Kick-off: hail impact test gantry for photovoltaic modules

Module makers' quality labs and small test institutes ask us for a machine that shoots ice balls at a solar module, at any point of its face, to the IEC 61215 hail test. We expect 20 orders a year. Works cost should stay under EUR 15,000 without the control cabinet. Buyers have hand tools and no crane, and must be able to move, adjust and repair the machine themselves.

**Samples.** Modules up to 2,000 x 1,250 mm with frames up to 45 mm high, 100 kg in all on the machine. Small framed samples for trial shots as well.

**Shots.** Balls of 25, 35, 50 and 75 mm; the largest weighs 0.2 kg. Balls come up to 5% small in diameter or 5% heavy. Energies from 0.5 to 50 J, including the routine 25 mm ball at 23 m/s. The standard's 75 mm ball at 39.5 m/s (158 J) is wished for; tell me if we can't reach it. Hits within 10 mm of the chosen point. Speed measured to 2%.

**Pace.** Any impact point to any other within 60 s.

**Room.** Floor space 3.2 x 2.8 m including everything that moves or sticks out, ceiling 2.8 m. No more than 400 kg empty, and it must roll on a level lab floor.

**Supplies.** Shop air at 6 to 8 bar through a G1/2 connection. Our standard cabinet stands beside the machine and is not part of this job: 48 V and 600 W for motors, 24 V for controls, a safety relay and a hold-to-run button.

**Safety.** There is no separate shooting room. The ball's flight must be covered, nothing may fire while someone is loading, and drives must not trap hands. Expect ice splinters and melt water on everything below the shot.

Processes and suppliers are open.

**Design reasoning**

**1. What a shot does to the machine**
A 25 mm ice ball weighs 7.5 g, so 23 m/s is 2 J. The 0.2 kg ball has 50 J at 22 m/s, with 4.5 N s of recoil. In its barrel it runs about 75 mm, so the mean force is 50 / 0.075 = 670 N for some 7 ms. Whatever carries the launcher must take that kick and still aim.

**2. Shoot downwards, with air**
A standing module with a level shot saves floor. But over 1.1 m at 23 m/s the ball falls 11 mm, more than the whole aiming allowance, and the fall changes with every speed. A vertical shot has no such error. Simply dropping the ball would take 23² / (2 x 9.81) = 27 m, so air drives it.

**3. Move the launcher, not the module**
A moving table would sweep 2 x 1,250 = 2,500 mm of the 2,800 mm depth before any frame is added, and would haul 100 kg of glass. Instead a portal runs along a fixed table 2,700 x 2,000 mm. The muzzle covers 2,200 x 1,400 mm.

**4. A frame without a large milling machine**
A welded frame needs its guide faces machined over some 2 m. The cost aim and 20 a year decide for sawn slot profile in 6063: beams 60 x 80, twelve posts 60 x 60, bought gussets. Buyers can re-align it with hex keys. Six braked casters of 150 kg carry it. Loaded to 450 kg and resting on one middle caster and the two corners opposite, the middle one takes about half, 225 kg: all six need a higher rating.

**5. Keep a 2.5 m wide portal square**
- One drive at one side would rack it: 50 N of drag at the far guide, 2,510 mm away, puts 50 x 2,510 / 300 = 420 N sideways on each near block. So each side has its own 25 x 10 ball screw, and each homes on its own sensor.
- The portal and head weigh about 85 kg (estimate). Starting them gently and dragging the wipers needs perhaps 100 N. The two 4 N m steppers could push with 2,200 N each, enough to crush a hand, so each driver is limited to 50 N above its measured drag: about 200 N for the pair.
- At 27 mm/s the screws turn at 162 rpm, and 1,400 mm takes 52 s.
- Paired 7202 bearings hold each screw's thrust at the rear; the front end floats.
- The screws lie inboard of the guide beams under folded covers, which leave a 22 mm slot for the nut brackets.

**6. Hold the head against recoil**
- The line of fire is 142 mm in front of the top beam's face: 670 x 0.142 = 95 N m. A second rail on a tie beam, 1,075 mm below the first, turns this into about 90 N on each level.
- The 60 x 120 top beam carries about 26 kg. Counting only its four outer core bosses (I = 690,000 mm⁴), it sags 255 x 2,540³ / (48 x 69,000 x 690,000) = 1.8 mm at most, straight along the shot.
- Across, a rack on the beam's back lets the motor ride below the carriage. A 2 N m stepper, 10:1 gearbox and pinion of 15 mm radius give 1,330 N before losses. Less than 100 N is needed, so this driver too is limited to 50 N above the measured drag, 150 N at most. At 45 mm/s, 2,200 mm takes 49 s.
- The gearbox plate slides 1.2 mm each way to set the mesh from below.

**7. Open a 19 mm passage at once**
A direct solenoid would have to pull a pad off its seat against about 330 N at 8 bar. Instead a small pilot valve vents the room behind an acetal piston, and tank air lifts it. The pilot way of 6 mm has sixteen times the area of the 1.5 mm bleed. The lifting ring is π/4 x (40² - 23²) = 841 mm²; against a 34 N spring and about 25 N of seal friction the valve opens near 0.7 bar. At 8 mm lift the gap at the seat's inner edge is π x 19 x 8 = 480 mm², against 284 mm² for the passage. A 2 litre tank rides on the carriage, so the air needs only an 8 mm hose through the chains.

**8. Four balls, one valve**
Four launchers would break the cost aim. Four barrels screw on instead, and sprung pins hold the ball. A drop-in nozzle with a 5.5 mm hole tames shots under 2 J.
The 158 J shot needs 158 / (0.00463 m² x 0.075 m) = 4.6 bar mean behind the ball, three times what 50 J needs. A longer barrel is no way out: only 87 mm remain below the 75 mm barrel, and the ball must pass in there.

**9. Cover the flight and time it**
A clear tube, 84 mm inside, has two light gates 400 mm apart. At 23 m/s that is 17.4 ms; the receiver's 20 µs is 0.1%, and 0.5 mm of hole error another 0.13%. A clear cup slides on the tube, its rim from 665 to 905 mm above the floor, for modules on the rails or samples on the trial stand. A motor for it would cost a third driven axis, so it is set by hand on a spring balancer. The axes are enabled only with the cup at its top stop.
A clear door closes the loading gap. Its switch is in series with both air valves: open, neither can be switched on and the tank vents.

**10. Hold any module**
Three 60 x 60 rails slide along the end joists and lock by a screw at each end. They lie on the deck, so 100 kg goes straight into the joists. Four strap clamps take frames up to 50 mm.

**11. Lead the cables**
One chain lies outboard of the right guide beam, one on the top beam. They bend at R 68 and R 88, over eight diameters of the 8 mm leads. Between them, leads rise inside the right upright. Plug junctions let one chain's leads be changed alone.

**12. Making 20 a year without moulds**
- Profiles, tube, angle, channel and flat bar: sawn, drilled in jigs. Threads use the profile's own 6.8 mm cores.
- Panels, covers, end plates: laser-cut, some folded; holes and bends stay simple.
- Foot plates, carriage plates, collars: routed from 6061 plate in one set-up, edge holes in a jig.
- Screw housings and valve body: milled from bar. Barrels, stalk, outlet, piston: turned.
- Pinion: C45, hobbed and hardened. Its guard: printed PETG.
- Clear guard parts: polycarbonate, for sight and toughness.
- Bought: guides, screws, motors, gearbox, chains, tank, booster, air valves, sensors.

**Assembly**
1. Lower frame, posts, upper frame, casters.
2. Service panel, booster, joists, guide beams, deck.
3. Y rails, screws, motors, covers; sample rails.
4. Portal legs, tie beam, top beam, rails, rack.
5. Carriage, column, X drive, tank.
6. Cup slide, tube, gates, cup; then the bench-tested valve, hood, barrel, door, timer box, handle.
7. Chains, leads and the trial stand's top; test the stops and switches, home, measure each drive's drag and set its force limit, calibrate speed against pressure.

**Service**
- Roll-in nuts can be added to a finished frame.
- The valve's outlet comes off with four screws to reach piston and pad.
- Coupling screws are reached through windows in the drive housing, once the screw cover is off.
- With the shop air shut off, the booster's hand vent empties the hose behind it.

**Check against the brief**
- Module size: met, reach 2,200 x 1,400 mm; frames to 50 mm. The trial stand and posts must come off first.
- 100 kg of samples: met by the table, not yet by the casters. All 981 N in the middle of one joist's 880 mm bay gives 981 x 880 / (4 x 4,000 mm³) = 54 N/mm², against 170 for 6063-T6.
- Small framed samples: they fit on the trial stand, but nothing on its plain top holds them; it needs clamps. The column's end passes 126 mm above it, so a 45 mm frame and up to 1.8 mm of beam sag leave 79 mm. The raised cup's rim stays 88 mm above that frame, which is room for a skirt. With legs and sample posts 80 mm taller, only 46 mm would remain for frame and sag, and a skirt would drag over them.
- 0.5 to 50 J: to be tested. By estimate 50 J needs 7 bar, which a 6 bar supply alone would miss. So a bought 2:1 booster on the lower frame, ahead of the regulator, lifts the air to 8 bar. It passes 100 litres of free air a minute, so the 14 litres that fill the tank to 7 bar take about 8 s.
- 75 mm ball at 39.5 m/s: missed; about 22 m/s. More would take a wider valve and outlet, still to be sized; whether to go that way is yours to say.
- Ball tolerance: missed as drawn. The bores suit all four balls and the pins all but the 35 mm one, but without guide strips a small ball could strike the tube, and the strips must let heavy ones through too. At 75 mm, a ball 5% small would push pins of 3 mm reach back with about 5.2 N, and the weakest plungers start at 5 N; each pin would overlap it by only 0.2 mm, which melting can take. So the pins of the two large barrels reach 4 mm in, where the overlap is 1.2 mm and the push about 2.2 N; loading must be tried with them. A 35 mm ball 5% small is also overlapped by only 0.2 mm. Its barrel needs pins that reach 2.5 mm in instead of 1.5 mm, set 2 mm lower, for an overlap of 1.2 mm.
- Hits within 10 mm: missed as drawn, and the main risk. A 25 mm ball that crosses its 0.7 mm play within its 26 mm run would land 30 mm off. One 5% small has 1.95 mm of play and could strike the tube. Each barrel needs soft guide strips that take up the play, small balls included. Their material, thickness and hold in the bore have to be worked out; trial shots must show their aim and the speed they cost.
- Speed to 2%: gate errors come to about 0.25%; to be tested. The standard wants the sensor within 1 m of the module, but the upper gate is 1,017 mm above a 45 mm frame: the gates must sit lower.
- 60 s between points: to be tested. The longest move on a module takes 1,250 / 27 = 46 s, which leaves 14 s to raise and lower the cup by hand.
- Floor: met, about 2.9 x 2.5 m with box arm, chain and handle at the ends of travel. Height: met, 2,500 mm.
- Mass: met by estimate, about 350 kg. Rolling: missed until the six casters are stronger.
- No crane: met by estimate for repairs; the heaviest piece, the top beam, weighs about 12 kg. Changing a caster takes a jack.
- Air and cabinet: met, G1/2 and 48 V. At full current the motors would take 48 x (5 + 5 + 4) = 672 W, over the 600 W, but the force limits need under a fifth of their torque.
- No firing while loading: not shown. The open door cuts both valves, but until the tank is empty a leaking pilot valve could still fire. The vent time has to be measured, and a lock must keep the door shut that long.
- Hands, ice and water at the drives: missed as drawn. The slot beside each screw cover admits a finger or a drip; slow axes, hold-to-run and the low force limits must do the rest. That is not enough: rubber lips must close both slots. How they part round the 14 mm neck of each moving nut bracket and close again behind it has to be worked out, and their drag counts in the force limits.
- Covered flight: missed. It hangs on the operator lowering the cup; nothing blocks a shot with it raised. Its lowest rim is 52 mm above the rails, so a low frame leaves a gap. Beside a clamp, whose stud ends 71 mm above the rail, it must also stay higher. The cup needs a flexible skirt that fills these gaps, and a switch that lets the pilot valve open only when the skirt is down on the sample. How the skirt seals and works the switch at a module's corner, where most of the rim hangs free, has to be worked out and tried.
- EUR 15,000: not costed; quotes must settle it before release. Sawn profile, one valve for four barrels and the hand-set cup serve it.

The model that follows doesn't have the cup's skirt and switch, the slot lips, the barrel guides, the 35 mm barrel's longer pins, the stronger casters, the stand's clamps, the lower gates or the door lock. It stays unreleased until they are in, and until they, the force limits, the large barrels' plungers and the booster have been tried.

design.py (build123d, millimetres) builds the pieces and their assembly, and ends with product, the parts list, where each made piece names the folder of its shop programs. Its other words: bodies: what moves as one, the first standing still; joins: how the copies of a body hold; joints: a tree, each at 0 in the pose drawn; stops: copies that meet at the end of a range; couples: gears, screws, belts and cables; springs: their two ends; cables: drawn only; order: each copy with the way it comes from, and how far; show: about six seconds of the product at work; carries: the load of its use; yearly: how many are made in a year; spec: the ratings, loads, sizes and flows of such a product; drives: what moves each axis; tools: tool points with their payload; unit: two parts of one bought reducer or screw. Part 1 of 5:

FILE: design.py
"""Photovoltaic hail impact test gantry: a T-slot table, a travelling portal and a pneumatic ice ball launcher."""
import math
from collections import defaultdict
from contextlib import contextmanager
from functools import cache
from itertools import count
from typing import NamedTuple

from build123d import *


X, Y, Z = Vector(1, 0, 0), Vector(0, 1, 0), Vector(0, 0, 1)
BOTH = (-1, 1)
STANDING = (Align.CENTER, Align.CENTER, Align.MIN)
CUT = Mode.SUBTRACT

# ---------------------------------------------------------------- standards
PITCH = {3: 0.5, 4: 0.7, 5: 0.8, 6: 1.0, 8: 1.25}
CLEARANCE = {3: 3.4, 4: 4.5, 5: 5.5, 6: 6.6, 8: 9}
COUNTERBORE = {4: 8, 5: 10, 6: 11}
COUNTERSINK = {5: 11.3, 6: 13.5, 8: 18}  # ISO 10642
G_LARGE, G_HALF, G_QUARTER = (26.441, 1.814), (20.955, 1.814), (13.157, 1.337)  # ISO 228 pipe threads G3/4, G1/2, G1/4: diameter, pitch
WASHER_T, HEX_NUT = 1.6, {4: (7, 3.2), 6: (10, 5.2)}  # ISO 7089 M6; ISO 4032: across the flats, height
MOTOR_SQUARE, MOTOR_PILOT, MOTOR_SHAFT, MOTOR_FLANGE = 47.14, 38.1, 8, 6  # NEMA 23 face
BEARING_D, BEARING_BORE, BEARING_W, BEARING_SPLIT = 35, 15, 11, 21.4  # 6202 and 7202
PLATE, LEAD_IN = 12, 0.5
SHEET_THIN, SHEET_MID, SHEET_THICK = 4.76, 6.35, 9.53


class Section(NamedTuple):
    """A slot 8 profile of cells 30 wide."""
    across: int
    up: int
    cell: float

    @property
    def w(self):
        return CELL * self.across

    @property
    def h(self):
        return self.cell * self.up


CELL, TALL_CELL, CORE, WEB, CORNER = 30, 40, 6.8, 2.2, 2
SLOT_HALF = [(4.1, 0), (4.1, 2.2), (8.25, 2.2), (8.25, 5.2), (4.45, 9)]
SLOT_DEPTH = SLOT_HALF[-1][1]
SLOT_AT, HALF = CELL / 2, CELL  # slots off the middle of a 60 face, and half that face
P3030, P3040, P6060 = Section(1, 1, CELL), Section(1, 1, TALL_CELL), Section(2, 2, CELL)
P6080, P60120 = Section(2, 2, TALL_CELL), Section(2, 3, TALL_CELL)
CAP, RIB_GRIP = 3, 0.08  # the ribs and barbs of bought caps, plugs and light pipes are drawn as a plain interference
GUSSET, GUSSET_W, GUSSET_LEG, GUSSET_HOLE = 70, 58, 8.5, 45
BRACKET, BRACKET_W, BRACKET_LEG, BRACKET_NEAR, BRACKET_FAR = 40, 28, 4, 15, 25

# ---------------------------------------------------------------- table
LENGTH, DEPTH, HEIGHT = 2700, 2000, 2500
CASTER_H, CASTER_WHEEL, CASTER_TRAIL, CASTER_PLATE = 90, 65, 18, 4
POST = 260
LOWER_Z = CASTER_H + P6080.h / 2
UPPER_Z = LOWER_Z + P6080.h + POST
FRAME_TOP = UPPER_Z + P6080.h / 2
SIDE_X, LONG_Y = LENGTH / 2 - HALF, DEPTH / 2 - HALF
BAY = 2 * SIDE_X / 3
POST_X = [-SIDE_X + k * BAY for k in range(4)]
SIDE_BEAM, LONG_BEAM, CROSS_BEAM, SPINE_BEAM = DEPTH - 2 * CAP, LENGTH - 4 * HALF, DEPTH - 4 * HALF, BAY - 2 * HALF
JOIST, EDGE_X = 2 * SIDE_X, SIDE_X + SLOT_AT
JOIST_Y = [(DEPTH - CELL) * (k / 5 - 0.5) for k in range(6)]
JOIST_TOP = FRAME_TOP + P3040.h
DECK_T, DECK_W, DECK_D, DECK_PITCH, DECK_SCREWS = 2.66, 825, DEPTH - 6, 826, 660
DECK_TOP = JOIST_TOP + DECK_T
SAMPLE_X, SAMPLE_RAIL = (-1080, -75, 428), 1780
SAMPLE_TOP = DECK_TOP + P6060.h
RAIL_PLATE_H, JOIST_SLOT = 94, DECK_T + P3040.h / 2  # a sample rail is set anywhere along the end joists' outer slots, and locked there by a screw at each end
TAIL_T, TAIL_R, TAIL_DROP = 3.04, 4, 34  # the rear screw holds a strip that lies on the deck behind the rail
TAIL_RISE = DEPTH - SAMPLE_RAIL + TAIL_T
LEG, LEG_Y, STOP_POST_Y, PIN_SLEEVE = 148, (-750, -255), (-750, -20), 32  # the column passes over a frame 45 high on the stand
STAND_RIM = 40
STAND_X, STAND_Y = SAMPLE_X[2] - SAMPLE_X[1], LEG_Y[1] - LEG_Y[0]
CLAMP_TOE, CLAMP_HEEL, CLAMP_END, CLAMP_W, CLAMP_T, CLAMP_PAD_L, CLAMP_PAD_T, CLAMP_STUD = 26, 28, 10, 20, 10, 14, 3, 80
SERVICE_X, SERVICE_W, SERVICE_H, SERVICE_T = 750, 300, 330, 3.04
RACK_SHELF_X, SHELF_W, SHELF_D = -50, 280, 150


# ---------------------------------------------------------------- guides and drives
class Guide(NamedTuple):
    """A profile rail and its block, to the catalogue."""
    name: str
    rail_w: float
    rail_h: float
    rail_screw: int
    rail_recess: float
    height: float
    block_w: float
    block_l: float
    screw: int
    across: float
    along: float


Y_GUIDE = Guide("linear guide EGH25CA, 25 mm profile rail, with wipers and hole caps", 23, 18, 6, 9, 33, 48, 82, 6, 35, 35)
X_GUIDE = Guide("linear guide HGH20CA, 20 mm profile rail", 20, 17.5, 5, 8.5, 30, 44, 78, 5, 32, 36)
Z_GUIDE = Guide("linear guide EGH15CA, 15 mm profile rail", 15, 12.5, 4, 5.3, 24, 34, 56, 4, 26, 26)
RAIL_PITCH, OVERRUN = 60, 6
STOP_L, STOP_W, STOP_H, STOP_PAD, STOP_PAD_W, STOP_SCREWS, BUMPER_D, BUMPER_L = 40, 28, 17, 6, 22, 21, 38, 15  # end stops
SENSOR_W, SENSOR_H, SENSOR_SIDE, SENSOR_TRIP = 20, 28, (6, 19), 3  # a limit sensor trips this far past the range

PORTAL_Y, Y_ENDS, UPRIGHT_X = -290, (-740, 660), 1270
GUIDE_BEAM = 1912
GUIDE_Z = JOIST_TOP + P6080.h / 2
GUIDE_TOP = JOIST_TOP + P6080.h
Y_BLOCK_AT, FOOT_L, FOOT_IN, FOOT_OUT, FOOT_EAR = 150, 450, 45, 78, 98
Y_RAIL = Y_ENDS[1] - Y_ENDS[0] + 2 * (Y_BLOCK_AT + OVERRUN) + Y_GUIDE.block_l + BUMPER_L
Y_SENSORS = [y + s * (FOOT_L / 2 + SENSOR_TRIP) for y, s in zip(Y_ENDS, BOTH)]
FOOT_Z = GUIDE_TOP + Y_GUIDE.height
SCREW_D, SCREW_LEAD, SCREW_OFF = 25, 10, 35  # the Y drive lies inboard of the guide beam
SCREW_X = UPRIGHT_X - HALF - SCREW_OFF
HOUSING_OUT, HOUSING_H, HOUSING_WAY = 30, 64, 28
DRIVE_Y, DRIVE_L, IDLER_Y, IDLER_L, IDLER_SEAT = 745, 80, -789, 44, 15
BEARING_PROUD, COVER_W, COVER_SQUARE = 0.2, 56, 34
NUT_D, NUT_L, NUT_FLANGE, NUT_FLATS, NUT_FLANGE_T, NUT_CIRCLE = 40, 85, 62, 48, 12, 51
NUT_BRACKET_W, NUT_BRACKET_T, NUT_BRACKET_LOW, NUT_BRACKET_HOLES = 60, 30, 34, 36
COUPLING_D, COUPLING_L, COUPLING_AT, JOURNAL, LOCK_NUT, SHOULDER_D = 25, 32, 41, 10, 6, 20
COUPLING_SCREWS, COUPLING_SCREW_OFF = (5, COUPLING_L - 5), 9
ROOF_L, ROOF_H, ROOF_T, ROOF_R, ROOF_FOOT, ROOF_W, ROOF_X = 1900, 76, 1.52, 2, 24, 50, 1168  # a folded cover keeps hands, ice and water from each Y drive
ROOF_SLOT, ROOF_SLOT_DEEP = (33, 44), 46  # where the nut bracket reaches round the cover
THREAD_ENDS = [y + end - NUT_BRACKET_T / 2 - NUT_FLANGE_T for y, end in zip(Y_ENDS, (-OVERRUN, NUT_L + OVERRUN))]

BEAM_Z, TIE_Z, BEAM = 2120, 985, 2 * (UPRIGHT_X + HALF)
BEAM_LOW, BEAM_TOP = BEAM_Z - P60120.h / 2, BEAM_Z + P60120.h / 2
UPRIGHT = BEAM_LOW - FOOT_Z - PLATE
END_PLATE_H = 190
CARRIAGE_X, X_REACH, X_BLOCK_AT, TIE_BLOCK_AT = 170, 1100, 100, 42
X_STOP = UPRIGHT_X - HALF - BRACKET - STOP_L - STOP_PAD  # under the beam, where the stop block leans on a corner bracket
X_RAIL, TIE_RAIL = 2 * (X_REACH + X_BLOCK_AT + OVERRUN + 4) + X_GUIDE.block_l, 2380
X_RAIL_Z, TIE_RAIL_Z = BEAM_Z - TALL_CELL, TIE_Z + TALL_CELL / 2
MODULE, TEETH, BACKLASH, RACK_TEETH, RACK_LEFT, RACK_H, RACK_FACE, RACK_FLANGE = 1.5, 20, 0.25, 480, 276, 17, 14, 4
TOOTH = math.pi * MODULE
PINION_R, PINION_FACE, PINION_L, PINION_HUB, PINION_BORE, KEY = MODULE * TEETH / 2, 20, 31, 24, 14, 5
PINION_WASHER_T = 2
KEYWAY = PINION_BORE / 2 + 2.3  # DIN 6885
PINION_AT = Vector(-60, HALF + RACK_H - MODULE + PINION_R, 0)
GEARBOX_RATIO, GEARBOX_L, GEARBOX_PILOT, GEARBOX_CIRCLE, GEARBOX_SHOULDER = 10, 70, 40, 52, 5
MOUNT_W, MOUNT_D, MOUNT_SCREWS, MESH_SET = 100, 54, (80, 24), 1.2  # the gearbox's plate slides this far each way, to set the mesh from below

# ---------------------------------------------------------------- carriage; x and y from the carriage's middle on the portal's plane
HEAD = Vector(CARRIAGE_X, PORTAL_Y, 0)
CARRIAGE_W, NECK_W, FACE_H = 356, 170, 59
X_SENSOR = X_REACH + CARRIAGE_W / 2 + SENSOR_TRIP
SADDLE_TOP = BEAM_LOW - 4
SADDLE_Z = SADDLE_TOP - PLATE
FACE_BACK = -HALF - X_GUIDE.height
FRONT = FACE_BACK - PLATE
COLUMN_Y, COLUMN = FRONT + HALF, 1145
STEADY_W, STEADY_LOW, STEADY_HIGH = 180, 30, 85
MAST = HEIGHT - CAP - SADDLE_TOP
MAST_Y = FRONT - CELL / 2
DUCT, DUCT_Z, DUCT_LEG, DUCT_WALL = 225, 2125, 25, 2
CHAIN_ARM, CHAIN_ARM_TOP, CHAIN_ARM_BACK = 230, 2368, 30
X_CHAIN_FIXED, X_CHAIN_LOOP, X_CHAIN_D, X_CHAIN_W, X_CHAIN_H = 1040, -670, 36, 44, 36
Y_CHAIN_FIXED, Y_CHAIN_LOOP, Y_CHAIN_D, Y_CHAIN_W, Y_CHAIN_H, Y_CHAIN_GRIP = 790, -735, 26, 30, 30, 200
CHAIN_TAB, CHAIN_HOLE, CHAIN_FLOOR, RISER_H, RISER_L, RISER_AT = 50, 35, 3, 10, 48, 30
WELL, CLAMP_OFF, CLAMP_UP = Vector(UPRIGHT_X + 4, LONG_Y - HALF - 11, 340), 16, 15  # leads come up through the gap behind the guide beam
WAY_D, WAY_DEEP, WAY_UP, GROMMET_D, GROMMET_H = 24, 22, 50, 44, 6  # leads enter the right upright's side, and rise straight through it and the beam
JUNCTION_L, JUNCTION_UP, JUNCTION_X, JUNCTION_Y = 44, 25, 1150, -95  # behind each chain the leads part at plugs
REEL_AT, REEL_D, REEL_DEEP, EARTH_AT = Vector(-1265, HALF, BEAM_Z), 64, 54, Vector(-76, 105, 0)  # the thin wire to the carriage earths it
TANK_D, TANK_L, TANK_AT, TANK_FEET = 100, 300, Vector(0, 140, 2150), 75  # behind the beam
HANDLE, HANDLE_D, HANDLE_WALL, HANDLE_Z, HANDLE_OFF, HANDLE_BLOCK, HANDLE_BLOCK_H = 755, 45, 2.5, 1209, 42, 72, 100
HANDLE_BORE = HANDLE_D + 0.3
SHIELD_Z, SHIELD_H, SHIELD_SIDE_H, SHIELD_T, SHIELD_W = 1885, 148, 80, 1.9, P6060.w - CORNER
BOX_ARM, BOX_ARM_Z, BOX_X, BOX_ARM_X = 330, 1350, 243, 56  # arm and box stand before the column, so that they pass the upright by more than a finger's room
ANGLE_LEGS, ANGLE_T, ANGLE_L = (80, 60), 6, 60
BOX_W, BOX_H, BOX_R, BEZEL_T, BEZEL_W = 186, 204, 12, 6, 11
CASE_W, CASE_H, CASE_T, CASE_IN, CASE_R, CASE_RIM = BOX_W - 8, BOX_H - 8, 1.52, 55, 2, FRONT - 50
PANEL_T, SPACER_AT = 1.9, (81.5, 90.5)
DISPLAY_AT, DISPLAY_W, DISPLAY_H, STOP_AT = (-44, 20), 42, 24, (-58, -62)
BUTTON, BUTTON_AT = 13, [(-21 + 26 * k, -62) for k in range(4)]
RED_LAMP_AT, GREEN_LAMP_AT, LAMP_D = [(x, -28) for x, _ in BUTTON_AT], [(x, y) for y in (42, 12) for x in (11, 51)], 5
BOARD_T, BOARD_GAP, BOARD_HOLE = 1.6, 12 - PANEL_T, 3.2
BOARD_OUTLINE = [(-72, 62), (-72, -40), (-36, -40), (-36, -82), (74, -82), (74, 62)]
STANDOFF_AT = [(-66, 56), (68, 56), (-66, -34), (-8, -76), (44, -76), (68, -44), (-8, -8)]
SOCKET_AT, SOCKET_DEEP = (66, 22, -22, -66), 36
PLUG_AT, PLUG_H = [(-42, 52), (-48, -3), (-48, -19), (-8, -45)], 9.8  # transducer, valves, gates, supply; behind the board

# ---------------------------------------------------------------- launcher and guard; sizes round the line of fire
LINE = Vector(SLOT_AT, FRONT - 100, 0)
VALVE_W, VALVE_H, VALVE_BORE, VALVE_SQUARE, OUTLET_SQUARE = 64, 90, 40, 44, 37.5
VALVE_Z = SADDLE_Z - VALVE_H
REGISTER, INLET_UP, SEAT_UP, SEAT_D, PASSAGE = 8, 22, 37, 24, 19
# Behind the sealed piston, a pilot way of 6 vents sixteen times what the bleed of 1.5 lets in.
PISTON_D, PISTON_L, STROKE, PAD_D, PAD_T, PAD_SUNK, BLEED, BLEED_AT, PILOT_WAY = 39.8, 26, 8, 28, 3, 2.5, 1.5, 16, 6
PAD_SEAT, PAD_SLEEVE, PAD_WASHER_T = PAD_D + 0.5, 6, 1  # the washer seats on the sleeve, and squeezes the pad by a sixth
PISTON_UP = SEAT_UP + PAD_T - PAD_SUNK
CHAMBER = PISTON_UP + PISTON_L + STROKE
SPRING_D, SPRING_WIRE, SPRING_FREE, POCKET_D, POCKET, BODY_POCKET = 16, 1.5, 40, 18, 8, 10
SPRING_FITTED, PILOT_UP = STROKE + POCKET + BODY_POCKET, CHAMBER + BODY_POCKET - PILOT_WAY / 2
ENTRY_D, ENTRY = 42, 36  # the bore is wider up past the inlet, so that the port's edge never touches the piston's O-ring
SEAL_BORE, SEAL_CORD, SEAL_ROOT, SEAL_GROOVE, PISTON_SEAL_BORE, PISTON_SEAL_ROOT, PISTON_SEAL_UP = 38, 2, 38.7, 2.65, 36, 36.5, 5
OUTLET_FLANGE, OUTLET_NECK_D, OUTLET_END = 10, 44, 44
STALK, STALK_D, STALK_PASSAGE, STALK_HEAD, STALK_CONE = 80, 24, 15, 22, 32
WIDE_THREAD, NARROW_THREAD, BARREL_PITCH, STUB, RELIEF_W, RELIEF = 27, 20, 1.5, 13, 3, 1.1
NECK_D, BARREL_NECK, BARREL_SHOULDER, BREECH = {WIDE_THREAD: 36, NARROW_THREAD: 28}, 16, 12, 20
NOZZLE_D, NOZZLE_T, NOZZLE_STEM_D, NOZZLE_STEM, NOZZLE_BORE = 25, 6, 14, 8, 5.5  # dropped into the stalk's head, it throttles the weakest shots


class Plunger(NamedTuple):
    """A spring plunger with an acetal pin, 5 to 9 N."""
    d: int
    length: float
    pin: float
    stroke: float


class Barrel(NamedTuple):
    """The ball hangs on three plungers, that far below the breech."""
    ball: int
    bore: float
    bore_l: float
    thread: int
    plunger: Plunger
    catch: float

    @property
    def outside(self):
        return self.ball + 14

    @property
    def length(self):
        return BREECH + self.bore_l


SMALL_PLUNGER, LARGE_PLUNGER, PLUNGER_ANGLES = Plunger(6, 10, 2.7, 1.5), Plunger(8, 14, 3.8, 4), (90, 210, 330)
# The bores take balls 5 % heavy, and the plungers hold balls 5 % small, but the 35 mm one by only 0.2 mm: its pins have yet to reach 1 mm further in. The two small barrels go on the stalk, the two large ones in its place.
BARRELS = [Barrel(25, 25.7, 40, NARROW_THREAD, SMALL_PLUNGER, 19), Barrel(35, 35.9, 50, NARROW_THREAD, SMALL_PLUNGER, 25),
           Barrel(50, 51.2, 100, WIDE_THREAD, LARGE_PLUNGER, 40), Barrel(75, 76.8, 115, WIDE_THREAD, LARGE_PLUNGER, 56)]
FITTED, BARREL_Z = BARRELS[0], VALVE_Z - OUTLET_END - STALK
HOSE_D, TAIL_BORE, FERRULE_D, FERRULE_L = 26, 16, 31, 26  # a hose of 19 bore

# The tube and its gates stand fast under the muzzle; the cup slides on the tube, down to a module on the rails and up over one on the stand.
GATE_Z, GATE_GAP, COLLAR_AF, COLLAR_T, SPINE_W, GUARD_DROP, GUARD_LIFT = 1275, 400, 116, 26, 50, 200, 40
TUBE_D, TUBE_WALL, TUBE_Z, TUBE_PLAY, SLIDE_PLAY, TUBE_PLUG_D, EYE_NOSE = 90, 3, 930, 0.8, 2, 6, 9
TUBE = GATE_Z + GATE_GAP + COLLAR_T / 2 - TUBE_Z
CUP_D, CUP_WALL, CUP, LID_TOP, LID_T, LID_SQUARE, POINTER_AT, POINTER_TILT = 180, 5, 275, 1140, 10, 73, -70, 20
LID_D = CUP_D - 2 * CUP_WALL - 1.6
Z_BLOCK_Z, LOCK_Z, LUG_W, LUG_H, LUG_L, LUG_PLAY = (1480, 1610), 1520, 12, 24, 62, 0.1
SPINE_BACK, SPINE_Z = FRONT - Z_GUIDE.height - LINE.Y, LID_TOP + PLATE
SPINE = Z_BLOCK_Z[1] + Z_GUIDE.block_l / 2 - SPINE_Z
COLUMN_LEFT, COLUMN_SLOTS = -HALF - LINE.X, [COLUMN_Y + s * SLOT_AT - LINE.Y for s in BOTH]
LUG_AT = COLUMN_LEFT - LUG_PLAY - LUG_W / 2
Z_STOPS = (Z_BLOCK_Z[0] - Z_GUIDE.block_l / 2 - GUARD_DROP, Z_BLOCK_Z[1] + Z_GUIDE.block_l / 2 + GUARD_LIFT)
Z_RAIL = Z_STOPS[1] - Z_STOPS[0] - 2
BALANCER_Z, BALANCER_D, BALANCER_T, GUARD_SWITCH_L, GUARD_SWITCH_H, SENSING = 1630, 50, 22, 24, 14, 2  # on the column's left
# A clear hood and its door close the gap between barrel and tube, through which the ball is loaded
MUZZLE_Z, MUZZLE_H, MUZZLE_HALF, MUZZLE_T, HOOD_BEND, DOOR_BEND, DOOR_SPLIT, DOOR_GAP, DOOR_OPEN = 1690, 205, 61, 3, 12, 30, 20, 1, 110
MUZZLE_BACK = FRONT - PIN_SLEEVE - LINE.Y
HINGE_UP, HINGE_R, HINGE_H, HINGE_LEAF, LEAF_T, FITTING_OFF, FITTING_SCREWS = (35, 170), 5, 40, 22, 3, 14, 22
LATCH_UP, LATCH_T, SWITCH_L, MAGNET_L = 80, 13, 26, 22
SCRAPER_X, SCRAPER_D, SCRAPER_OFF = 1209, 12, 17


# ---------------------------------------------------------------- holes
class Drilled(NamedTuple):
    at: Vector
    along: Vector
    d: float
    depth: float
    through: bool = True
    tap: float = 0
    pitch: float = 0
    tap_depth: float = 0
    recess: float = 0
    recess_depth: float = 0
    sunk: bool = False


def grid(xs, ys, zs):
    return [Vector(x, y, z) for x in xs for y in ys for z in zs]


def pair(span, middle=0):
    return middle - span / 2, middle + span / 2


def square(side, z, at=Vector()):
    return grid(pair(side, at.X), pair(side, at.Y), [z])


def plain(spots, along, d, depth, through=True):
    return [Drilled(Vector(p), along, d, depth, through) for p in spots]


def clear(spots, along, size, depth, recess=0):
    return [Drilled(Vector(p), along, CLEARANCE[size], depth, recess=COUNTERBORE[size] if recess else 0, recess_depth=recess) for p in spots]


def countersunk(spots, along, size, depth, recess=0):
    return [Drilled(Vector(p), along, CLEARANCE[size], depth, recess=COUNTERSINK[size], recess_depth=recess, sunk=True) for p in spots]


def tapped(spots, along, size, depth, through=False, pitch=None):
    pitch = pitch or PITCH[size]
    return [Drilled(Vector(p), along, round(size - pitch + 0.001, 1), depth + (0 if through else 3 * pitch), through, size, pitch, depth) for p in spots]


def cores(section, z):
    return [Vector((i - (section.across - 1) / 2) * CELL, (k - (section.up - 1) / 2) * section.cell, z) for i in range(section.across) for k in range(section.up)]


def block_spots(guide, middles, z):
    """Screws of guide blocks that run along x."""
    return [p for x, y in middles for p in grid(pair(guide.along, x), pair(guide.across, y), [z])]


def rail_holes(guide, length):
    gaps = int((length - 20) // RAIL_PITCH)
    return clear([((k - gaps / 2) * RAIL_PITCH, 0, guide.rail_h) for k in range(gaps + 1)], -Z, guide.rail_screw, guide.rail_h, guide.rail_recess)


def round_about(angles, d, z, size):
    """Radial holes, each from its mouth inward."""
    ways = [Vector(math.cos(math.radians(a)), math.sin(math.radians(a))) for a in angles]
    return [h for w in ways for h in size([w * (d / 2) + Z * z], -w)]


CORE_THREAD, SUNK_IN_SLOT, DIAGONALS = 22, 13, (45, 135, 225, 315)
JOIST_DOWN = countersunk(grid([0], [P3040.h / 2], [JOIST / 2 + s * (x - SLOT_AT) for s in BOTH for x in POST_X[2:]]), -Y, 6, P3040.h, SUNK_IN_SLOT)
JOIST_UP = countersunk(grid([0], [-P3040.h / 2], pair(2 * (UPRIGHT_X - SLOT_AT), JOIST / 2)), Y, 6, P3040.h, SUNK_IN_SLOT)
EDGE_HOLES = countersunk(grid([0], [P3040.h / 2], [100, SIDE_BEAM / 2, SIDE_BEAM - 100]), -Y, 6, P3040.h, SUNK_IN_SLOT)
SAMPLE_RAIL_HOLES = tapped(cores(P6060, 0), Z, 8, CORE_THREAD) + tapped(cores(P6060, SAMPLE_RAIL)[1::2], -Z, 8, CORE_THREAD)
DECK_HOLES = clear(grid(pair(DECK_SCREWS), JOIST_Y, [DECK_T]), -Z, 6, DECK_T)
LEG_HOLES = tapped(cores(P6060, LEG), -Z, 8, CORE_THREAD)
UPRIGHT_HOLES = tapped(cores(P6060, 0), Z, 8, CORE_THREAD)
COLUMN_HOLES = tapped(cores(P6060, COLUMN), -Z, 8, CORE_THREAD)
MAST_HOLES = tapped(cores(P3030, 0), Z, 8, CORE_THREAD)
BEAM_HOLES = tapped(cores(P60120, 0)[::3] + cores(P60120, 0)[2::3], Z, 8, CORE_THREAD) + tapped(cores(P60120, BEAM)[::3] + cores(P60120, BEAM)[2::3], -Z, 8, CORE_THREAD)
BEAM_WAYS = [h for s in BOTH for h in plain([(0, s * P60120.h / 2, BEAM / 2 + UPRIGHT_X)], Y * -s, WAY_D, WAY_DEEP, False)]
UPRIGHT_WAY = plain([(HALF, 0, WAY_UP)], -X, WAY_D, WAY_DEEP, False)
RAIL_PLATE_OUTLINE = [(-HALF, HALF - RAIL_PLATE_H, 3), (HALF, HALF - RAIL_PLATE_H, 3), (HALF, HALF, 3), (-HALF, HALF, 3)]
RAIL_PLATE_HOLES = clear(cores(P6060, SHEET_THICK), -Z, 8, SHEET_THICK)
RAIL_PLATE_KNOB = tapped([(0, 0, SHEET_THICK)], -Z, 6, SHEET_THICK, True)
RAIL_PLATE_LOCK = clear([(0, -HALF - JOIST_SLOT, SHEET_THICK)], -Z, 6, SHEET_THICK)
TAIL_RAIL = clear(grid([TAIL_T - HALF - SLOT_AT], pair(CELL), [TAIL_T]), -Z, 8, TAIL_T)
TAIL_LOCK = clear([(TAIL_T + JOIST_SLOT, 0, TAIL_RISE)], -Z, 6, TAIL_T)
STAND_HOLES = countersunk([p + leg for leg in grid(pair(STAND_X), pair(STAND_Y), [0]) for p in cores(P6060, SHEET_THICK)[::3]], -Z, 8, SHEET_THICK)
CLAMP_HOLES = clear([(0, 0, CLAMP_T)], -Z, 6, CLAMP_T) + tapped([(CLAMP_HEEL, 0, CLAMP_T)], -Z, 6, CLAMP_T, True)
SERVICE_HOLES = clear(grid(pair(SERVICE_W - 40), pair(POST + TALL_CELL), [SERVICE_T]), -Z, 6, SERVICE_T)
SERVICE_SOCKETS = plain(grid([-110, -60], [-40, -95], [SERVICE_T]) + [(-10, -95, SERVICE_T)], -Z, 20.4, SERVICE_T)
AIR_UNIT_AT, AIR_UNIT_SPAN = Vector(60, 40, 0), 50
SERVICE_AIR = clear(grid(pair(AIR_UNIT_SPAN, AIR_UNIT_AT.X), [AIR_UNIT_AT.Y], [SERVICE_T]), -Z, 6, SERVICE_T)
BOOSTER_AT, BOOSTER_FOOT, BOOSTER_PORTS = Vector(1010, LONG_Y, CASTER_H + P6080.h), 5, [Vector(s * 12, -4, 78) for s in BOTH]  # on the lower frame, beside the service panel
BOOSTER_HOLES = clear(grid(pair(176), [-SLOT_AT], [BOOSTER_FOOT]), -Z, 6, BOOSTER_FOOT)
SHELF_HOLES = clear(grid(pair(SHELF_W - 40), [SHELF_D / 2 - 3 * SLOT_AT], [SHEET_THIN]), -Z, 6, SHEET_THIN)
SHELF_NESTS = [h for x, b in zip((-90, -15, 80), BARRELS[1:]) for h in plain([(x, -35, SHEET_THIN)], -Z, NECK_D[b.thread] + 1, SHEET_THIN)]
NOZZLE_NEST = plain([(-120, 0, SHEET_THIN)], -Z, NOZZLE_STEM_D + 1, SHEET_THIN)

HOUSING_SLOTS = pair(TALL_CELL)
DRIVE_BOLTS = clear(grid([-HOUSING_OUT], [31, 55], HOUSING_SLOTS), X, 6, HOUSING_OUT + SCREW_OFF, 13)
DRIVE_WINDOWS = plain(grid([-HOUSING_OUT], [COUPLING_AT + y for y in COUPLING_SCREWS], [COUPLING_SCREW_OFF]), X, 8, HOUSING_OUT - 4)  # in line with the coupling's clamp screws
DRIVE_COVER = tapped(grid(pair(COVER_SQUARE), [0], pair(COVER_SQUARE)), Y, 4, 9)
DRIVE_MOTOR = tapped(grid(pair(MOTOR_SQUARE), [DRIVE_L], pair(MOTOR_SQUARE)), -Y, 5, 11)
IDLER_BOLTS = clear(grid([-HOUSING_OUT], [-30], HOUSING_SLOTS), X, 6, HOUSING_OUT + SCREW_OFF, 13)
COVER_HOLES = clear(square(COVER_SQUARE, SHEET_THIN), -Z, 4, SHEET_THIN)
NUT_SQUARE = NUT_CIRCLE / math.sqrt(2)
NUT_HOLES = clear(square(NUT_SQUARE, -NUT_FLANGE_T) + grid([0], pair(NUT_CIRCLE), [-NUT_FLANGE_T]), Z, 6, NUT_FLANGE_T)  # DIN 69051 flange
NUT_BRACKET_FACE = tapped([(h.at.X, -NUT_BRACKET_T / 2, h.at.Y) for h in NUT_HOLES], Y, 6, 15)
NUT_BRACKET_TOP = tapped(grid(pair(NUT_BRACKET_HOLES), [0], [FOOT_Z - GUIDE_Z]), -Z, 8, 20)
ROOF_HOLES = clear(grid([DECK_PITCH + DECK_SCREWS / 2 - ROOF_X], JOIST_Y[1:-1], [ROOF_T]), -Z, 6, ROOF_T)
MOTOR_HOLES = clear(square(MOTOR_SQUARE, -MOTOR_FLANGE), Z, 5, MOTOR_FLANGE)
GEARBOX_FRONT = tapped(square(GEARBOX_CIRCLE / math.sqrt(2), 0), -Z, 5, 8)
GEARBOX_BACK = tapped(square(MOTOR_SQUARE, -GEARBOX_L), Z, 5, 11)
GEARBOX_SHAFT_TOP = GEARBOX_SHOULDER + PINION_L - 1
GEARBOX_END = tapped([(0, 0, GEARBOX_SHAFT_TOP)], -Z, 5, 12.5)
MOUNT_GEARBOX = countersunk(square(GEARBOX_CIRCLE / math.sqrt(2), SHEET_MID), -Z, 5, SHEET_MID)
MOUNT_PILOT = plain([(0, 0, SHEET_MID)], -Z, GEARBOX_PILOT + 0.4, SHEET_MID)
MOUNT_SLOTS = grid(pair(MOUNT_SCREWS[0]), pair(MOUNT_SCREWS[1]), [0])
RACK_HOLES = clear([(TOOTH * (12 + 57 * k), X_RAIL_Z - BEAM_LOW, RACK_FLANGE) for k in range(9)], -Z, 6, RACK_FLANGE)

FOOT_OUTLINE = [(-FOOT_IN, -FOOT_L / 2, 6), (FOOT_OUT, -FOOT_L / 2, 6), (FOOT_OUT, FOOT_L / 2, 6), (-FOOT_IN, FOOT_L / 2, 6),
                (-FOOT_IN, 70, 10), (-FOOT_EAR, 25, 6), (-FOOT_EAR, -25, 6), (-FOOT_IN, -70, 10)]
FOOT_BLOCKS = clear([p for y in pair(2 * Y_BLOCK_AT) for p in grid(pair(Y_GUIDE.across, -SLOT_AT), pair(Y_GUIDE.along, y), [PLATE])], -Z, 6, PLATE)
FOOT_UPRIGHT = clear(cores(P6060, 0), Z, 8, PLATE)
FOOT_GUSSETS = tapped(grid(pair(CELL), pair(2 * (HALF + GUSSET_HOLE)), [PLATE]), -Z, 8, PLATE, True)
FOOT_NUT = clear(grid(pair(NUT_BRACKET_HOLES, SCREW_X - UPRIGHT_X), [0], [PLATE]), -Z, 8, PLATE)
X_CHAIN_HOLES = clear(grid([CHAIN_HOLE], pair(CELL), [CHAIN_FLOOR]), -Z, 6, CHAIN_FLOOR)
Y_CHAIN_HOLES = clear(grid(pair(RISER_L / 2, RISER_AT), [0], [CHAIN_FLOOR]), -Z, 6, CHAIN_FLOOR)
RISER_HOLES = clear(grid(pair(RISER_L / 2), [0], [RISER_H]), -Z, 6, RISER_H)
JUNCTION_HOLES = clear(grid(pair(JUNCTION_L + 16), [SLOT_AT], [CHAIN_FLOOR]), -Z, 6, CHAIN_FLOOR)
FOOT_CHAIN = tapped([(EDGE_X - UPRIGHT_X - h.at.Y, h.at.X + y, PLATE) for holes, y in ((Y_CHAIN_HOLES, -Y_CHAIN_GRIP), (JUNCTION_HOLES, JUNCTION_Y)) for h in holes], -Z, 6, PLATE, True)
REEL_HOLES = clear(grid(pair(44), [-TALL_CELL], [4]), -Z, 6, 4)
END_PLATE_OUTLINE = [(-HALF, P60120.h / 2 - END_PLATE_H, 2), (HALF, P60120.h / 2 - END_PLATE_H, 2), (HALF, P60120.h / 2, 2), (-HALF, P60120.h / 2, 2)]
STOP_HOLES = clear(grid(pair(STOP_SCREWS), [0], [STOP_H]), -Z, 8, STOP_H)
END_PLATE_BEAM = clear(grid(pair(CELL), pair(2 * TALL_CELL), [SHEET_MID]), -Z, 8, SHEET_MID)
END_PLATE_UPRIGHT = clear(grid(pair(CELL), [-80, -115], [SHEET_MID]), -Z, 6, SHEET_MID)

FACE_OUTLINE = [(-CARRIAGE_W / 2, 0, 1), (CARRIAGE_W / 2, 0, 1), (CARRIAGE_W / 2, FACE_H, 4), (-CARRIAGE_W / 2, FACE_H, 4)]
FACE_BLOCKS = clear(block_spots(X_GUIDE, [(x, X_RAIL_Z - SADDLE_TOP) for x in pair(2 * X_BLOCK_AT)], PLATE), -Z, 5, PLATE, 5.5)
FACE_MAST = clear(grid([0], [14, 46], [0]), Z, 6, PLATE)
FACE_SCREW_X = (-166, -140, 140, 166)
FACE_EDGE = tapped(grid(FACE_SCREW_X, [0], [PLATE / 2]), Y, 6, 15)
SADDLE_NOTCH, SADDLE_REAR, SADDLE_TAIL, TONGUE = (-HALF - 6, HALF + 3), 83, 168, VALVE_W / 2 + 2
BUFFER_X, BUFFER_Y = X_STOP - X_REACH - OVERRUN, -6  # the waist's sides meet the stop pads
SADDLE_SIDE = [(CARRIAGE_W / 2, FRONT, 2), (CARRIAGE_W / 2, SADDLE_NOTCH[0], 4), (NECK_W / 2, SADDLE_NOTCH[0], 8), (NECK_W / 2, BUFFER_Y, 4), (BUFFER_X, BUFFER_Y, 7), (BUFFER_X, SADDLE_NOTCH[1], 7),
               (CARRIAGE_W / 2, SADDLE_NOTCH[1], 4), (CARRIAGE_W / 2, SADDLE_REAR, 4), (NECK_W / 2, SADDLE_REAR, 8), (NECK_W / 2, SADDLE_TAIL, 8)]
SADDLE_OUTLINE = [(LINE.X - TONGUE, FRONT, 8), (LINE.X - TONGUE, LINE.Y - TONGUE, 4), (LINE.X + TONGUE, LINE.Y - TONGUE, 4), (LINE.X + TONGUE, FRONT, 8),
                  *SADDLE_SIDE, *[(-x, y, r) for x, y, r in reversed(SADDLE_SIDE)]]
SADDLE_COLUMN = countersunk([p + Y * COLUMN_Y for p in cores(P6060, PLATE)], -Z, 8, PLATE)
SADDLE_GUSSETS = tapped(grid(pair(2 * (HALF + GUSSET_HOLE)), pair(CELL, COLUMN_Y), [PLATE]), -Z, 8, PLATE, True)
SADDLE_FACE = clear(grid(FACE_SCREW_X, [FRONT + PLATE / 2], [0]), Z, 6, PLATE)
SADDLE_MAST = clear([(0, MAST_Y, 0)], Z, 8, PLATE)
SADDLE_VALVE = clear(square(VALVE_SQUARE, PLATE, LINE), -Z, 6, PLATE)
SADDLE_MOUNT = tapped([PINION_AT + p for p in MOUNT_SLOTS] + [EARTH_AT], Z, 6, PLATE, True)
HOOD_W, HOOD_H, HOOD_ROOF, HOOD_ROOM, HOOD_OPEN = 68, 36, 3, 38, -12  # round the pinion, open toward the rack
HOOD_HOLES = clear(grid(pair(HOOD_W - 14), [0], [HOOD_H]), -Z, 4, HOOD_H)
SADDLE_HOOD = tapped([PINION_AT + (h.at.X, h.at.Y, PLATE) for h in HOOD_HOLES], -Z, 4, PLATE, True)
SADDLE_TANK = clear(grid(pair(2 * TANK_FEET), pair(30, TANK_AT.Y), [0]), Z, 6, PLATE)
SADDLE_WAY, SADDLE_WAY_D = Vector(25, TANK_AT.Y - 9, 0), 54
STEADY_OUTLINE = [(-STEADY_W / 2, -STEADY_LOW, 4), (STEADY_W / 2, -STEADY_LOW, 4), (STEADY_W / 2, 45, 8), (55, STEADY_HIGH, 8), (-55, STEADY_HIGH, 8), (-STEADY_W / 2, 45, 8)]
STEADY_BLOCKS = clear(block_spots(X_GUIDE, [(x, 0) for x in pair(2 * TIE_BLOCK_AT)], PLATE), -Z, 5, PLATE, 5.5)
STEADY_COLUMN = clear(grid(pair(CELL), [42, 72], [0]), Z, 6, PLATE)
DUCT_HOLES = clear(grid([DUCT_WALL], [0], [20, DUCT - 20]), -X, 6, DUCT_WALL)
SHIELD_HOLES = clear(grid([SLOT_AT], [-20, 20 - SHIELD_H], [0]), Z, 6, SHIELD_T)
HANDLE_BOLTS = clear(grid([-HANDLE_BLOCK], pair(CELL), pair(HANDLE_BLOCK_H - 28)), X, 8, HANDLE_BLOCK)
HANDLE_GRUB = tapped([(-HANDLE_OFF, 0, HANDLE_BLOCK_H / 2)], -Z, 8, (HANDLE_BLOCK_H - HANDLE_BORE) / 2 + 1, True)
ANGLE_COLUMN = clear([(ANGLE_T, HALF + s * SLOT_AT, ANGLE_L / 2 - s * 18) for s in BOTH], -X, 6, ANGLE_T)
ANGLE_ARM = clear(grid((40, 68), [ANGLE_T], [ANGLE_L / 2]), -Y, 6, ANGLE_T)

VALVE_TOP = tapped(square(VALVE_SQUARE, VALVE_H), -Z, 6, 15)
VALVE_BOTTOM = tapped(square(OUTLET_SQUARE, 0), Z, 4, 11)
VALVE_INLET = tapped([(VALVE_W / 2, 0, INLET_UP)], -X, G_LARGE[0], 18, True, G_LARGE[1])
VALVE_PILOT = tapped([(0, -VALVE_W / 2, PILOT_UP)], Y, G_QUARTER[0], 10, False, G_QUARTER[1])
VALVE_PILOT_WAY = plain([(0, -VALVE_W / 2, PILOT_UP)], Y, PILOT_WAY, VALVE_W / 2)
OUTLET_HOLES = clear(square(OUTLET_SQUARE, -OUTLET_FLANGE), Z, 4, OUTLET_FLANGE)
PISTON_SCREW = tapped([(0, 0, PAD_SUNK)], Z, 4, 10)
PISTON_BLEED = plain([(BLEED_AT, 0, PISTON_L)], -Z, 2 * BLEED, 16, False) + plain([(BLEED_AT, 0, 0)], Z, BLEED, 10)
SPINE_EAR = pair(LUG_H + 8, LOCK_Z - SPINE_Z)
SPINE_OUTLINE = [(-SPINE_W / 2, 0, 1), (SPINE_W / 2, 0, 1), (SPINE_W / 2, SPINE, 1), (-SPINE_W / 2, SPINE, 1), (-SPINE_W / 2, SPINE_EAR[1], 8),
                 (LUG_AT - LUG_W / 2, SPINE_EAR[1], 2), (LUG_AT - LUG_W / 2, SPINE_EAR[0], 2), (-SPINE_W / 2, SPINE_EAR[0], 8)]
SPINE_BLOCKS = clear([p for z in Z_BLOCK_Z for p in grid(pair(Z_GUIDE.across), pair(Z_GUIDE.along, z - SPINE_Z), [PLATE])], -Z, 4, PLATE, 5)
SPINE_LUG = clear(grid([LUG_AT], pair(13, LOCK_Z - SPINE_Z), [PLATE]), -Z, 5, PLATE)
SPINE_END = tapped(grid(pair(CELL), [0], [PLATE / 2]), Y, 5, 12)
LUG_END = tapped(grid([0], [0], pair(13)), Y, 5, 10)
LUG_KNOB = clear([(-LUG_W / 2, Z_GUIDE.height + SLOT_AT, 0)], X, 8, LUG_W)
LUG_WIRE = tapped([(0, LUG_L, 0)], -Y, 4, 9)
COLLAR_FLAT = COLLAR_AF / 2 * math.tan(math.radians(22.5))
COLLAR_SIDE = [(COLLAR_FLAT, -COLLAR_AF / 2, 6), (COLLAR_AF / 2, -COLLAR_FLAT, 6), (COLLAR_AF / 2, COLLAR_FLAT, 6)]
COLLAR_ARM = COLUMN_SLOTS[1] + 13
COLLAR_OUTLINE = [*COLLAR_SIDE, (COLLAR_FLAT, COLLAR_AF / 2, 6), (COLUMN_LEFT, COLLAR_AF / 2, 8), (COLUMN_LEFT, COLLAR_ARM, 2), (-COLLAR_AF / 2, COLLAR_ARM, 2),
                  (-COLLAR_AF / 2, -COLLAR_FLAT, 6), (-COLLAR_FLAT, -COLLAR_AF / 2, 6)]
COLLAR_COLUMN = clear(grid([-COLLAR_AF / 2], COLUMN_SLOTS, [COLLAR_T / 2]), X, 6, COLLAR_AF / 2 + COLUMN_LEFT)
CARRIER_SIDE = [*COLLAR_SIDE, (SPINE_W / 2, COLLAR_AF / 2 + COLLAR_FLAT - SPINE_W / 2, 8), (SPINE_W / 2, SPINE_BACK, 2)]
CARRIER_OUTLINE = CARRIER_SIDE + [(-x, y, r) for x, y, r in reversed(CARRIER_SIDE)]
CARRIER_SPINE = clear(grid(pair(CELL), [SPINE_BACK - PLATE / 2], [PLATE]), -Z, 5, PLATE, 6)
CARRIER_LID = tapped(square(LID_SQUARE, PLATE), -Z, 5, PLATE, True)
COLLAR_EYES = round_about((0, 180), COLLAR_AF, COLLAR_T / 2, lambda p, w: tapped(p, w, 12, 14, True, 1))
COLLAR_GRUB = round_about([270], COLLAR_AF, COLLAR_T / 2, lambda p, w: tapped(p, w, 6, 14, True))
TUBE_EYES = [h for z in (GATE_Z, GATE_Z + GATE_GAP) for h in round_about((0, 180), TUBE_D, z - TUBE_Z, lambda p, w: plain(p, w, EYE_NOSE + 0.2, TUBE_WALL + 2))]  # they set the gates' gap
TUBE_VENTS = [h for k in range(6) for h in round_about((240, 340), TUBE_D, 1370 + 45 * k - TUBE_Z, lambda p, w: plain(p, w, 10, TUBE_WALL + 2))]
TUBE_PLUGS = round_about([205], TUBE_D, 1320 - TUBE_Z, lambda p, w: plain(p, w, TUBE_PLUG_D, TUBE_WALL + 2))
LID_CARRIER = clear(square(LID_SQUARE, 0), Z, 5, LID_T)
LID_POINTER = clear(grid([POINTER_AT], pair(26), [LID_T]), -Z, 4, LID_T)
LID_WAY = plain([(-58, 40, LID_T)], -Z, CLEARANCE[4], LID_T)
LID_LASER = tapped([(0, POINTER_AT, LID_T)], -Z, 12, LID_T, True, 1)
LID_RIM = round_about(DIAGONALS, LID_D, LID_T / 2, lambda p, w: tapped(p, w, 4, 12))
CUP_HOLES = round_about(DIAGONALS, CUP_D, CUP - LID_T / 2, lambda p, w: clear(p, w, 4, CUP_WALL + 1))
POINTER_HOLES = tapped(grid([0], pair(26), [0]), -Z, 4, 8)
GUARD_SWITCH_HOLE = clear([(0, 0, GUARD_SWITCH_H)], -Z, 5, GUARD_SWITCH_H, GUARD_SWITCH_H - 4)
BALANCER_HOLE = clear([(0, 0, BALANCER_T)], -Z, 6, BALANCER_T, BALANCER_T - 4)


def barrel_catches(b):
    return round_about(PLUNGER_ANGLES, b.outside, -BREECH - b.catch, lambda p, w: tapped(p, w, b.plunger.d, (b.outside - b.bore) / 2 + 1, True))


def fitting_holes(side, ups, deep):
    """For hinges or the latch, in the leg of the hood or door on that side."""
    return clear([(side * MUZZLE_HALF, y, deep) for up in ups for y in pair(FITTING_SCREWS, up)], X * -side, 4, MUZZLE_T)


HOOD_LEG, DOOR_LEG = MUZZLE_BACK - DOOR_SPLIT - DOOR_GAP, MUZZLE_HALF + DOOR_SPLIT - DOOR_GAP
HOOD_FITTINGS = fitting_holes(-1, HINGE_UP, HOOD_LEG + DOOR_GAP - FITTING_OFF) + fitting_holes(1, [LATCH_UP], HOOD_LEG + DOOR_GAP - FITTING_OFF)
DOOR_FITTINGS = fitting_holes(1, HINGE_UP, DOOR_LEG + DOOR_GAP - FITTING_OFF) + fitting_holes(-1, [LATCH_UP], DOOR_LEG + DOOR_GAP - FITTING_OFF)
HOOD_COLUMN = clear(grid(pair(CELL, -LINE.X), (55, 175), [MUZZLE_T]), -Z, 6, MUZZLE_T)
LEAF_HOLES = {s: clear(grid([HINGE_R - LEAF_T], [s * FITTING_OFF], pair(FITTING_SCREWS)), X, 4, LEAF_T) for s in BOTH}
LATCH_HOLES = clear(grid([LATCH_T], [FITTING_OFF], pair(FITTING_SCREWS)), -X, 4, LATCH_T, LATCH_T - LEAF_T)

SPACER_SPOTS = grid(pair(2 * SPACER_AT[0]), pair(2 * SPACER_AT[1]), [0])
BEZEL_HOLES = clear([p + Z * BEZEL_T for p in SPACER_SPOTS], -Z, 4, BEZEL_T)
PANEL_HOLES = clear([p + Z * PANEL_T for p in SPACER_SPOTS], -Z, 4, PANEL_T) + plain([(*STOP_AT, PANEL_T)], -Z, 16.2, PANEL_T)
PANEL_LAMPS = plain([(*p, PANEL_T) for p in RED_LAMP_AT + GREEN_LAMP_AT], -Z, LAMP_D, PANEL_T)
PANEL_STANDOFFS = plain([(*p, PANEL_T) for p in STANDOFF_AT], -Z, 4.2, PANEL_T)
PANEL_WINDOWS = [(DISPLAY_AT, DISPLAY_W + 1, DISPLAY_H + 1)] + [(p, BUTTON + 1, BUTTON + 1) for p in BUTTON_AT]
CASE_D = CASE_IN + CASE_T
CASE_BACK = clear([p - Z * CASE_D for p in SPACER_SPOTS], Z, 4, CASE_T)
CASE_FOOT = clear(grid(pair(110), [CASE_T - CASE_H / 2], [CASE_RIM - FRONT + SLOT_AT]), -Y, 6, CASE_T)
CASE_SOCKETS = plain(grid([-CASE_W / 2], SOCKET_AT, [-SOCKET_DEEP]), X, 12.3, CASE_T)
BOARD_HOLES = plain([(*p, 0) for p in STANDOFF_AT], Z, BOARD_HOLE, BOARD_T)
KEY_PEGS = grid([0], pair(9), [0])
BOARD_PEGS = plain([peg + (*p, 0) for p in BUTTON_AT for peg in KEY_PEGS], Z, 2, BOARD_T)
CASTER_HOLES = clear(grid(pair(CELL), pair(72), [-CASTER_PLATE]), Z, 6, CASTER_PLATE)
SENSOR_HOLE = clear([(0, 0, 4)], -Z, 5, 4)
TANK_LOW = SADDLE_TOP - TANK_AT.Z
TANK_HOLES = tapped(grid(pair(2 * TANK_FEET), pair(30), [TANK_LOW]), Z, 6, 10)
TANK_OUTLET = tapped([(SADDLE_WAY.X, 0, -TANK_D / 2 - 10)], Z, G_LARGE[0], 16, True, G_LARGE[1])
TANK_PORTS = [h for s in BOTH for h in tapped([(s * (TANK_L / 2 + 8), 0, 0)], X * -s, G_QUARTER[0], 12, True, G_QUARTER[1])]
AIR_INLET = tapped([(-69, 0, -26)], X, G_HALF[0], 14, True, G_HALF[1])
AIR_UNIT_HOLES = tapped(grid(pair(AIR_UNIT_SPAN), [0], [0]), -Z, 6, 10)
SIDE_MOUNT = clear(grid([4], [CELL], pair(26)), -X, 6, 4)
SOUNDER_HOLE = clear([(-4, 0, 0)], X, 6, 4)
CLIP_STRIP = 0.7
CLIP_HOLE = clear([(0, CLIP_STRIP, 0)], -Y, 6, CLIP_STRIP)


# ---------------------------------------------------------------- features that many pieces share
def frame(at, z=Z, x=None):
    return Plane(at, x_dir=x, z_dir=z).location


def slab(xs, ys, zs, mode=Mode.ADD):
    with Locations((min(xs), min(ys), min(zs))):
        Box(abs(xs[1] - xs[0]), abs(ys[1] - ys[0]), abs(zs[1] - zs[0]), align=Align.MIN, mode=mode)


def rod(at, along, d, length, mode=Mode.ADD):
    with Locations(frame(at, along)):
        Cylinder(d / 2, length, align=STANDING, mode=mode)


def outline(corners, plane=Plane.XY):
    """A polygon whose corners may carry a radius."""
    with BuildSketch(plane) as sketch:
        Polygon(*[c[:2] for c in corners])
        for r in {c[2] for c in corners if len(c) > 2} - {0}:
            fillet([v for v in sketch.vertices() if any(c[2] == r and math.dist(c[:2], (v.X, v.Y)) < 1e-3 for c in corners)], r)
    return sketch.sketch


def mirrored(side):
    return side + [(-c[0], *c[1:]) for c in reversed(side)]


def rounded(w, h, r, at=(0, 0)):
    return [(at[0] + i * w / 2, at[1] + k * h / 2, r) for i, k in ((-1, -1), (1, -1), (1, 1), (-1, 1))]

def turned(profile, mode=Mode.ADD):
    """Revolves (radius, z) points about z."""
    revolve(outline(profile, Plane.XZ), Axis.Z, mode=mode)


def hexagon(across, z, height, mode=Mode.ADD):
    with BuildSketch(Plane.XY.offset(z)) as sketch:
        RegularPolygon(across / 2, 6, major_radius=False)
    extrude(sketch.sketch, height, mode=mode)


@cache
def hole_shape(d, depth, through, tap, pitch, tap_depth, recess, recess_depth, sunk):
    mouth, down = (tap, tap_depth) if tap else (recess or d, recess_depth)
    wall = [(mouth / 2, 0), (mouth / 2, down), (d / 2, down + sunk * (mouth - d) / 2), (d / 2, depth)]
    if tap and through:
        wall = wall[:2]
    with BuildPart() as hole:
        turned([(0, 0), *dict.fromkeys(wall), (0, depth + (0 if through else 0.3 * d))])
    return hole.part


def drill(*tables):
    add([frame(h.at, h.along) * hole_shape(*h[2:]) for table in tables for h in table], mode=CUT)


def seat(at, along, d, depth):
    """A bore with a lead-in."""
    with BuildPart() as bore:
        turned([(0, 0), (d / 2 + LEAD_IN, 0), (d / 2, LEAD_IN), (d / 2, depth), (0, depth)])
    add(frame(at, along) * bore.part, mode=CUT)


@cache
def profile_section(section):
    w, h = section.w, section.h
    xs, ys = sorted({p.X for p in cores(section, 0)}), sorted({p.Y for p in cores(section, 0)})
    deep = SLOT_HALF[:3] + [(u, v + (section.cell - CELL) / 2) for u, v in SLOT_HALF[3:]]
    slots = [Location((x, s * h / 2, 0), 90 + 90 * s) * outline(mirrored(deep)) for x in xs for s in BOTH] \
        + [Location((s * w / 2, y, 0), 90 * s) * outline(mirrored(SLOT_HALF)) for y in ys for s in BOTH]
    with BuildSketch() as sketch:
        RectangleRounded(w, h, CORNER)
        add(slots, mode=CUT)
        with Locations(*cores(section, 0)):
            Circle(CORE / 2, mode=CUT)
        if section.across > 1:
            with BuildSketch(mode=Mode.PRIVATE) as hollow:
                Rectangle(w - 2 * WEB, h - 2 * WEB)
                add([offset(slot, WEB, kind=Kind.INTERSECTION, mode=Mode.PRIVATE) for slot in slots], mode=CUT)
                with Locations(*cores(section, 0)):
                    Rectangle(CELL - 2 * SLOT_DEPTH, CELL - 2 * SLOT_DEPTH, mode=CUT)
            add(hollow.faces().sort_by(SortBy.AREA)[-1], mode=CUT)
    return sketch.sketch


def profile(section, length, *holes):
    with BuildPart() as bar:
        extrude(profile_section(section), length, dir=Z)
        if holes:
            drill(*holes)
    return bar.part


def tube(d, wall, length, *holes):
    with BuildPart() as pipe:
        rod((0, 0, 0), Z, d, length)
        rod((0, 0, 0), Z, d - 2 * wall, length, CUT)
        if holes:
            drill(*holes)
    return pipe.part


def plate(corners, thickness, *holes):
    with BuildPart() as flat:
        extrude(outline(corners), thickness, dir=Z)
        drill(*holes)
    return flat.part


def zed(foot, rise, top, t, r, width, *holes):
    """Sheet folded to a Z: the foot lies on z = 0, and the web rises at x = 0."""
    with BuildPart() as folded:
        extrude(outline([(-foot, 0, 0), (t, 0, r + t), (t, rise - t, r), (top, rise - t, 0), (top, rise, 0), (0, rise, r + t), (0, t, r), (-foot, t, 0)], Plane.XZ), width / 2, both=True)
        drill(*holes)
    return folded.part


# ---------------------------------------------------------------- made pieces: table
def make_side_beam():
    return profile(P6080, SIDE_BEAM)


def make_long_beam():
    return profile(P6080, LONG_BEAM)


def make_cross_beam():
    return profile(P6080, CROSS_BEAM)


def make_spine_beam():
    return profile(P6080, SPINE_BEAM)


def make_post():
    return profile(P6060, POST)


def make_joist():
    return profile(P3040, JOIST, JOIST_DOWN, JOIST_UP)


def make_deck_edge():
    return profile(P3040, SIDE_BEAM, EDGE_HOLES)


DECK_OUTLINE = rounded(DECK_W, DECK_D, 2)


def make_deck_sheet():
    return plate(DECK_OUTLINE, DECK_T, DECK_HOLES)


def make_guide_beam():
    return profile(P6080, GUIDE_BEAM)


def make_sample_rail():
    return profile(P6060, SAMPLE_RAIL, SAMPLE_RAIL_HOLES)


def make_rail_end_plate():
    return plate(RAIL_PLATE_OUTLINE, SHEET_THICK, RAIL_PLATE_HOLES, RAIL_PLATE_KNOB, RAIL_PLATE_LOCK)


TAIL_FOLD = (P6060.h - TAIL_T, TAIL_RISE, TAIL_T + TAIL_DROP, TAIL_T, TAIL_R, P6060.w)


def make_rail_tail():
    return zed(*TAIL_FOLD, TAIL_RAIL, TAIL_LOCK)


def make_stand_leg():
    return profile(P6060, LEG, LEG_HOLES)


def make_sample_post():
    return profile(P6060, LEG)


STAND_OUTLINE = rounded(STAND_X + 2 * STAND_RIM, STAND_Y + 2 * STAND_RIM, 5)


def make_stand_top():
    return plate(STAND_OUTLINE, SHEET_THICK, STAND_HOLES)


def make_module_clamp():  # a strap: its heel is set to any frame up to 50 high, and the nut draws its toe down; parked at the table's back
    with BuildPart() as clamp:
        slab((-CLAMP_TOE, CLAMP_HEEL + CLAMP_END), pair(CLAMP_W), (0, CLAMP_T))
        drill(CLAMP_HOLES)
    return clamp.part


def make_clamp_pad():
    with BuildPart() as pad:
        extrude(outline(rounded(CLAMP_PAD_L, CLAMP_W, 1)), CLAMP_PAD_T, dir=Z)
    return pad.part


SERVICE_OUTLINE, SHELF_OUTLINE = rounded(SERVICE_W, SERVICE_H, 5), rounded(SHELF_W, SHELF_D, 8)


def make_service_panel():
    return plate(SERVICE_OUTLINE, SERVICE_T, SERVICE_HOLES, SERVICE_SOCKETS, SERVICE_AIR)


def make_barrel_shelf():
    return plate(SHELF_OUTLINE, SHEET_THIN, SHELF_HOLES, SHELF_NESTS, NOZZLE_NEST)


# ---------------------------------------------------------------- made pieces: Y drive, about the ball screw's axis
DRIVE_SEAT, PILOT_SEAT = 2 * BEARING_W - BEARING_PROUD, 3
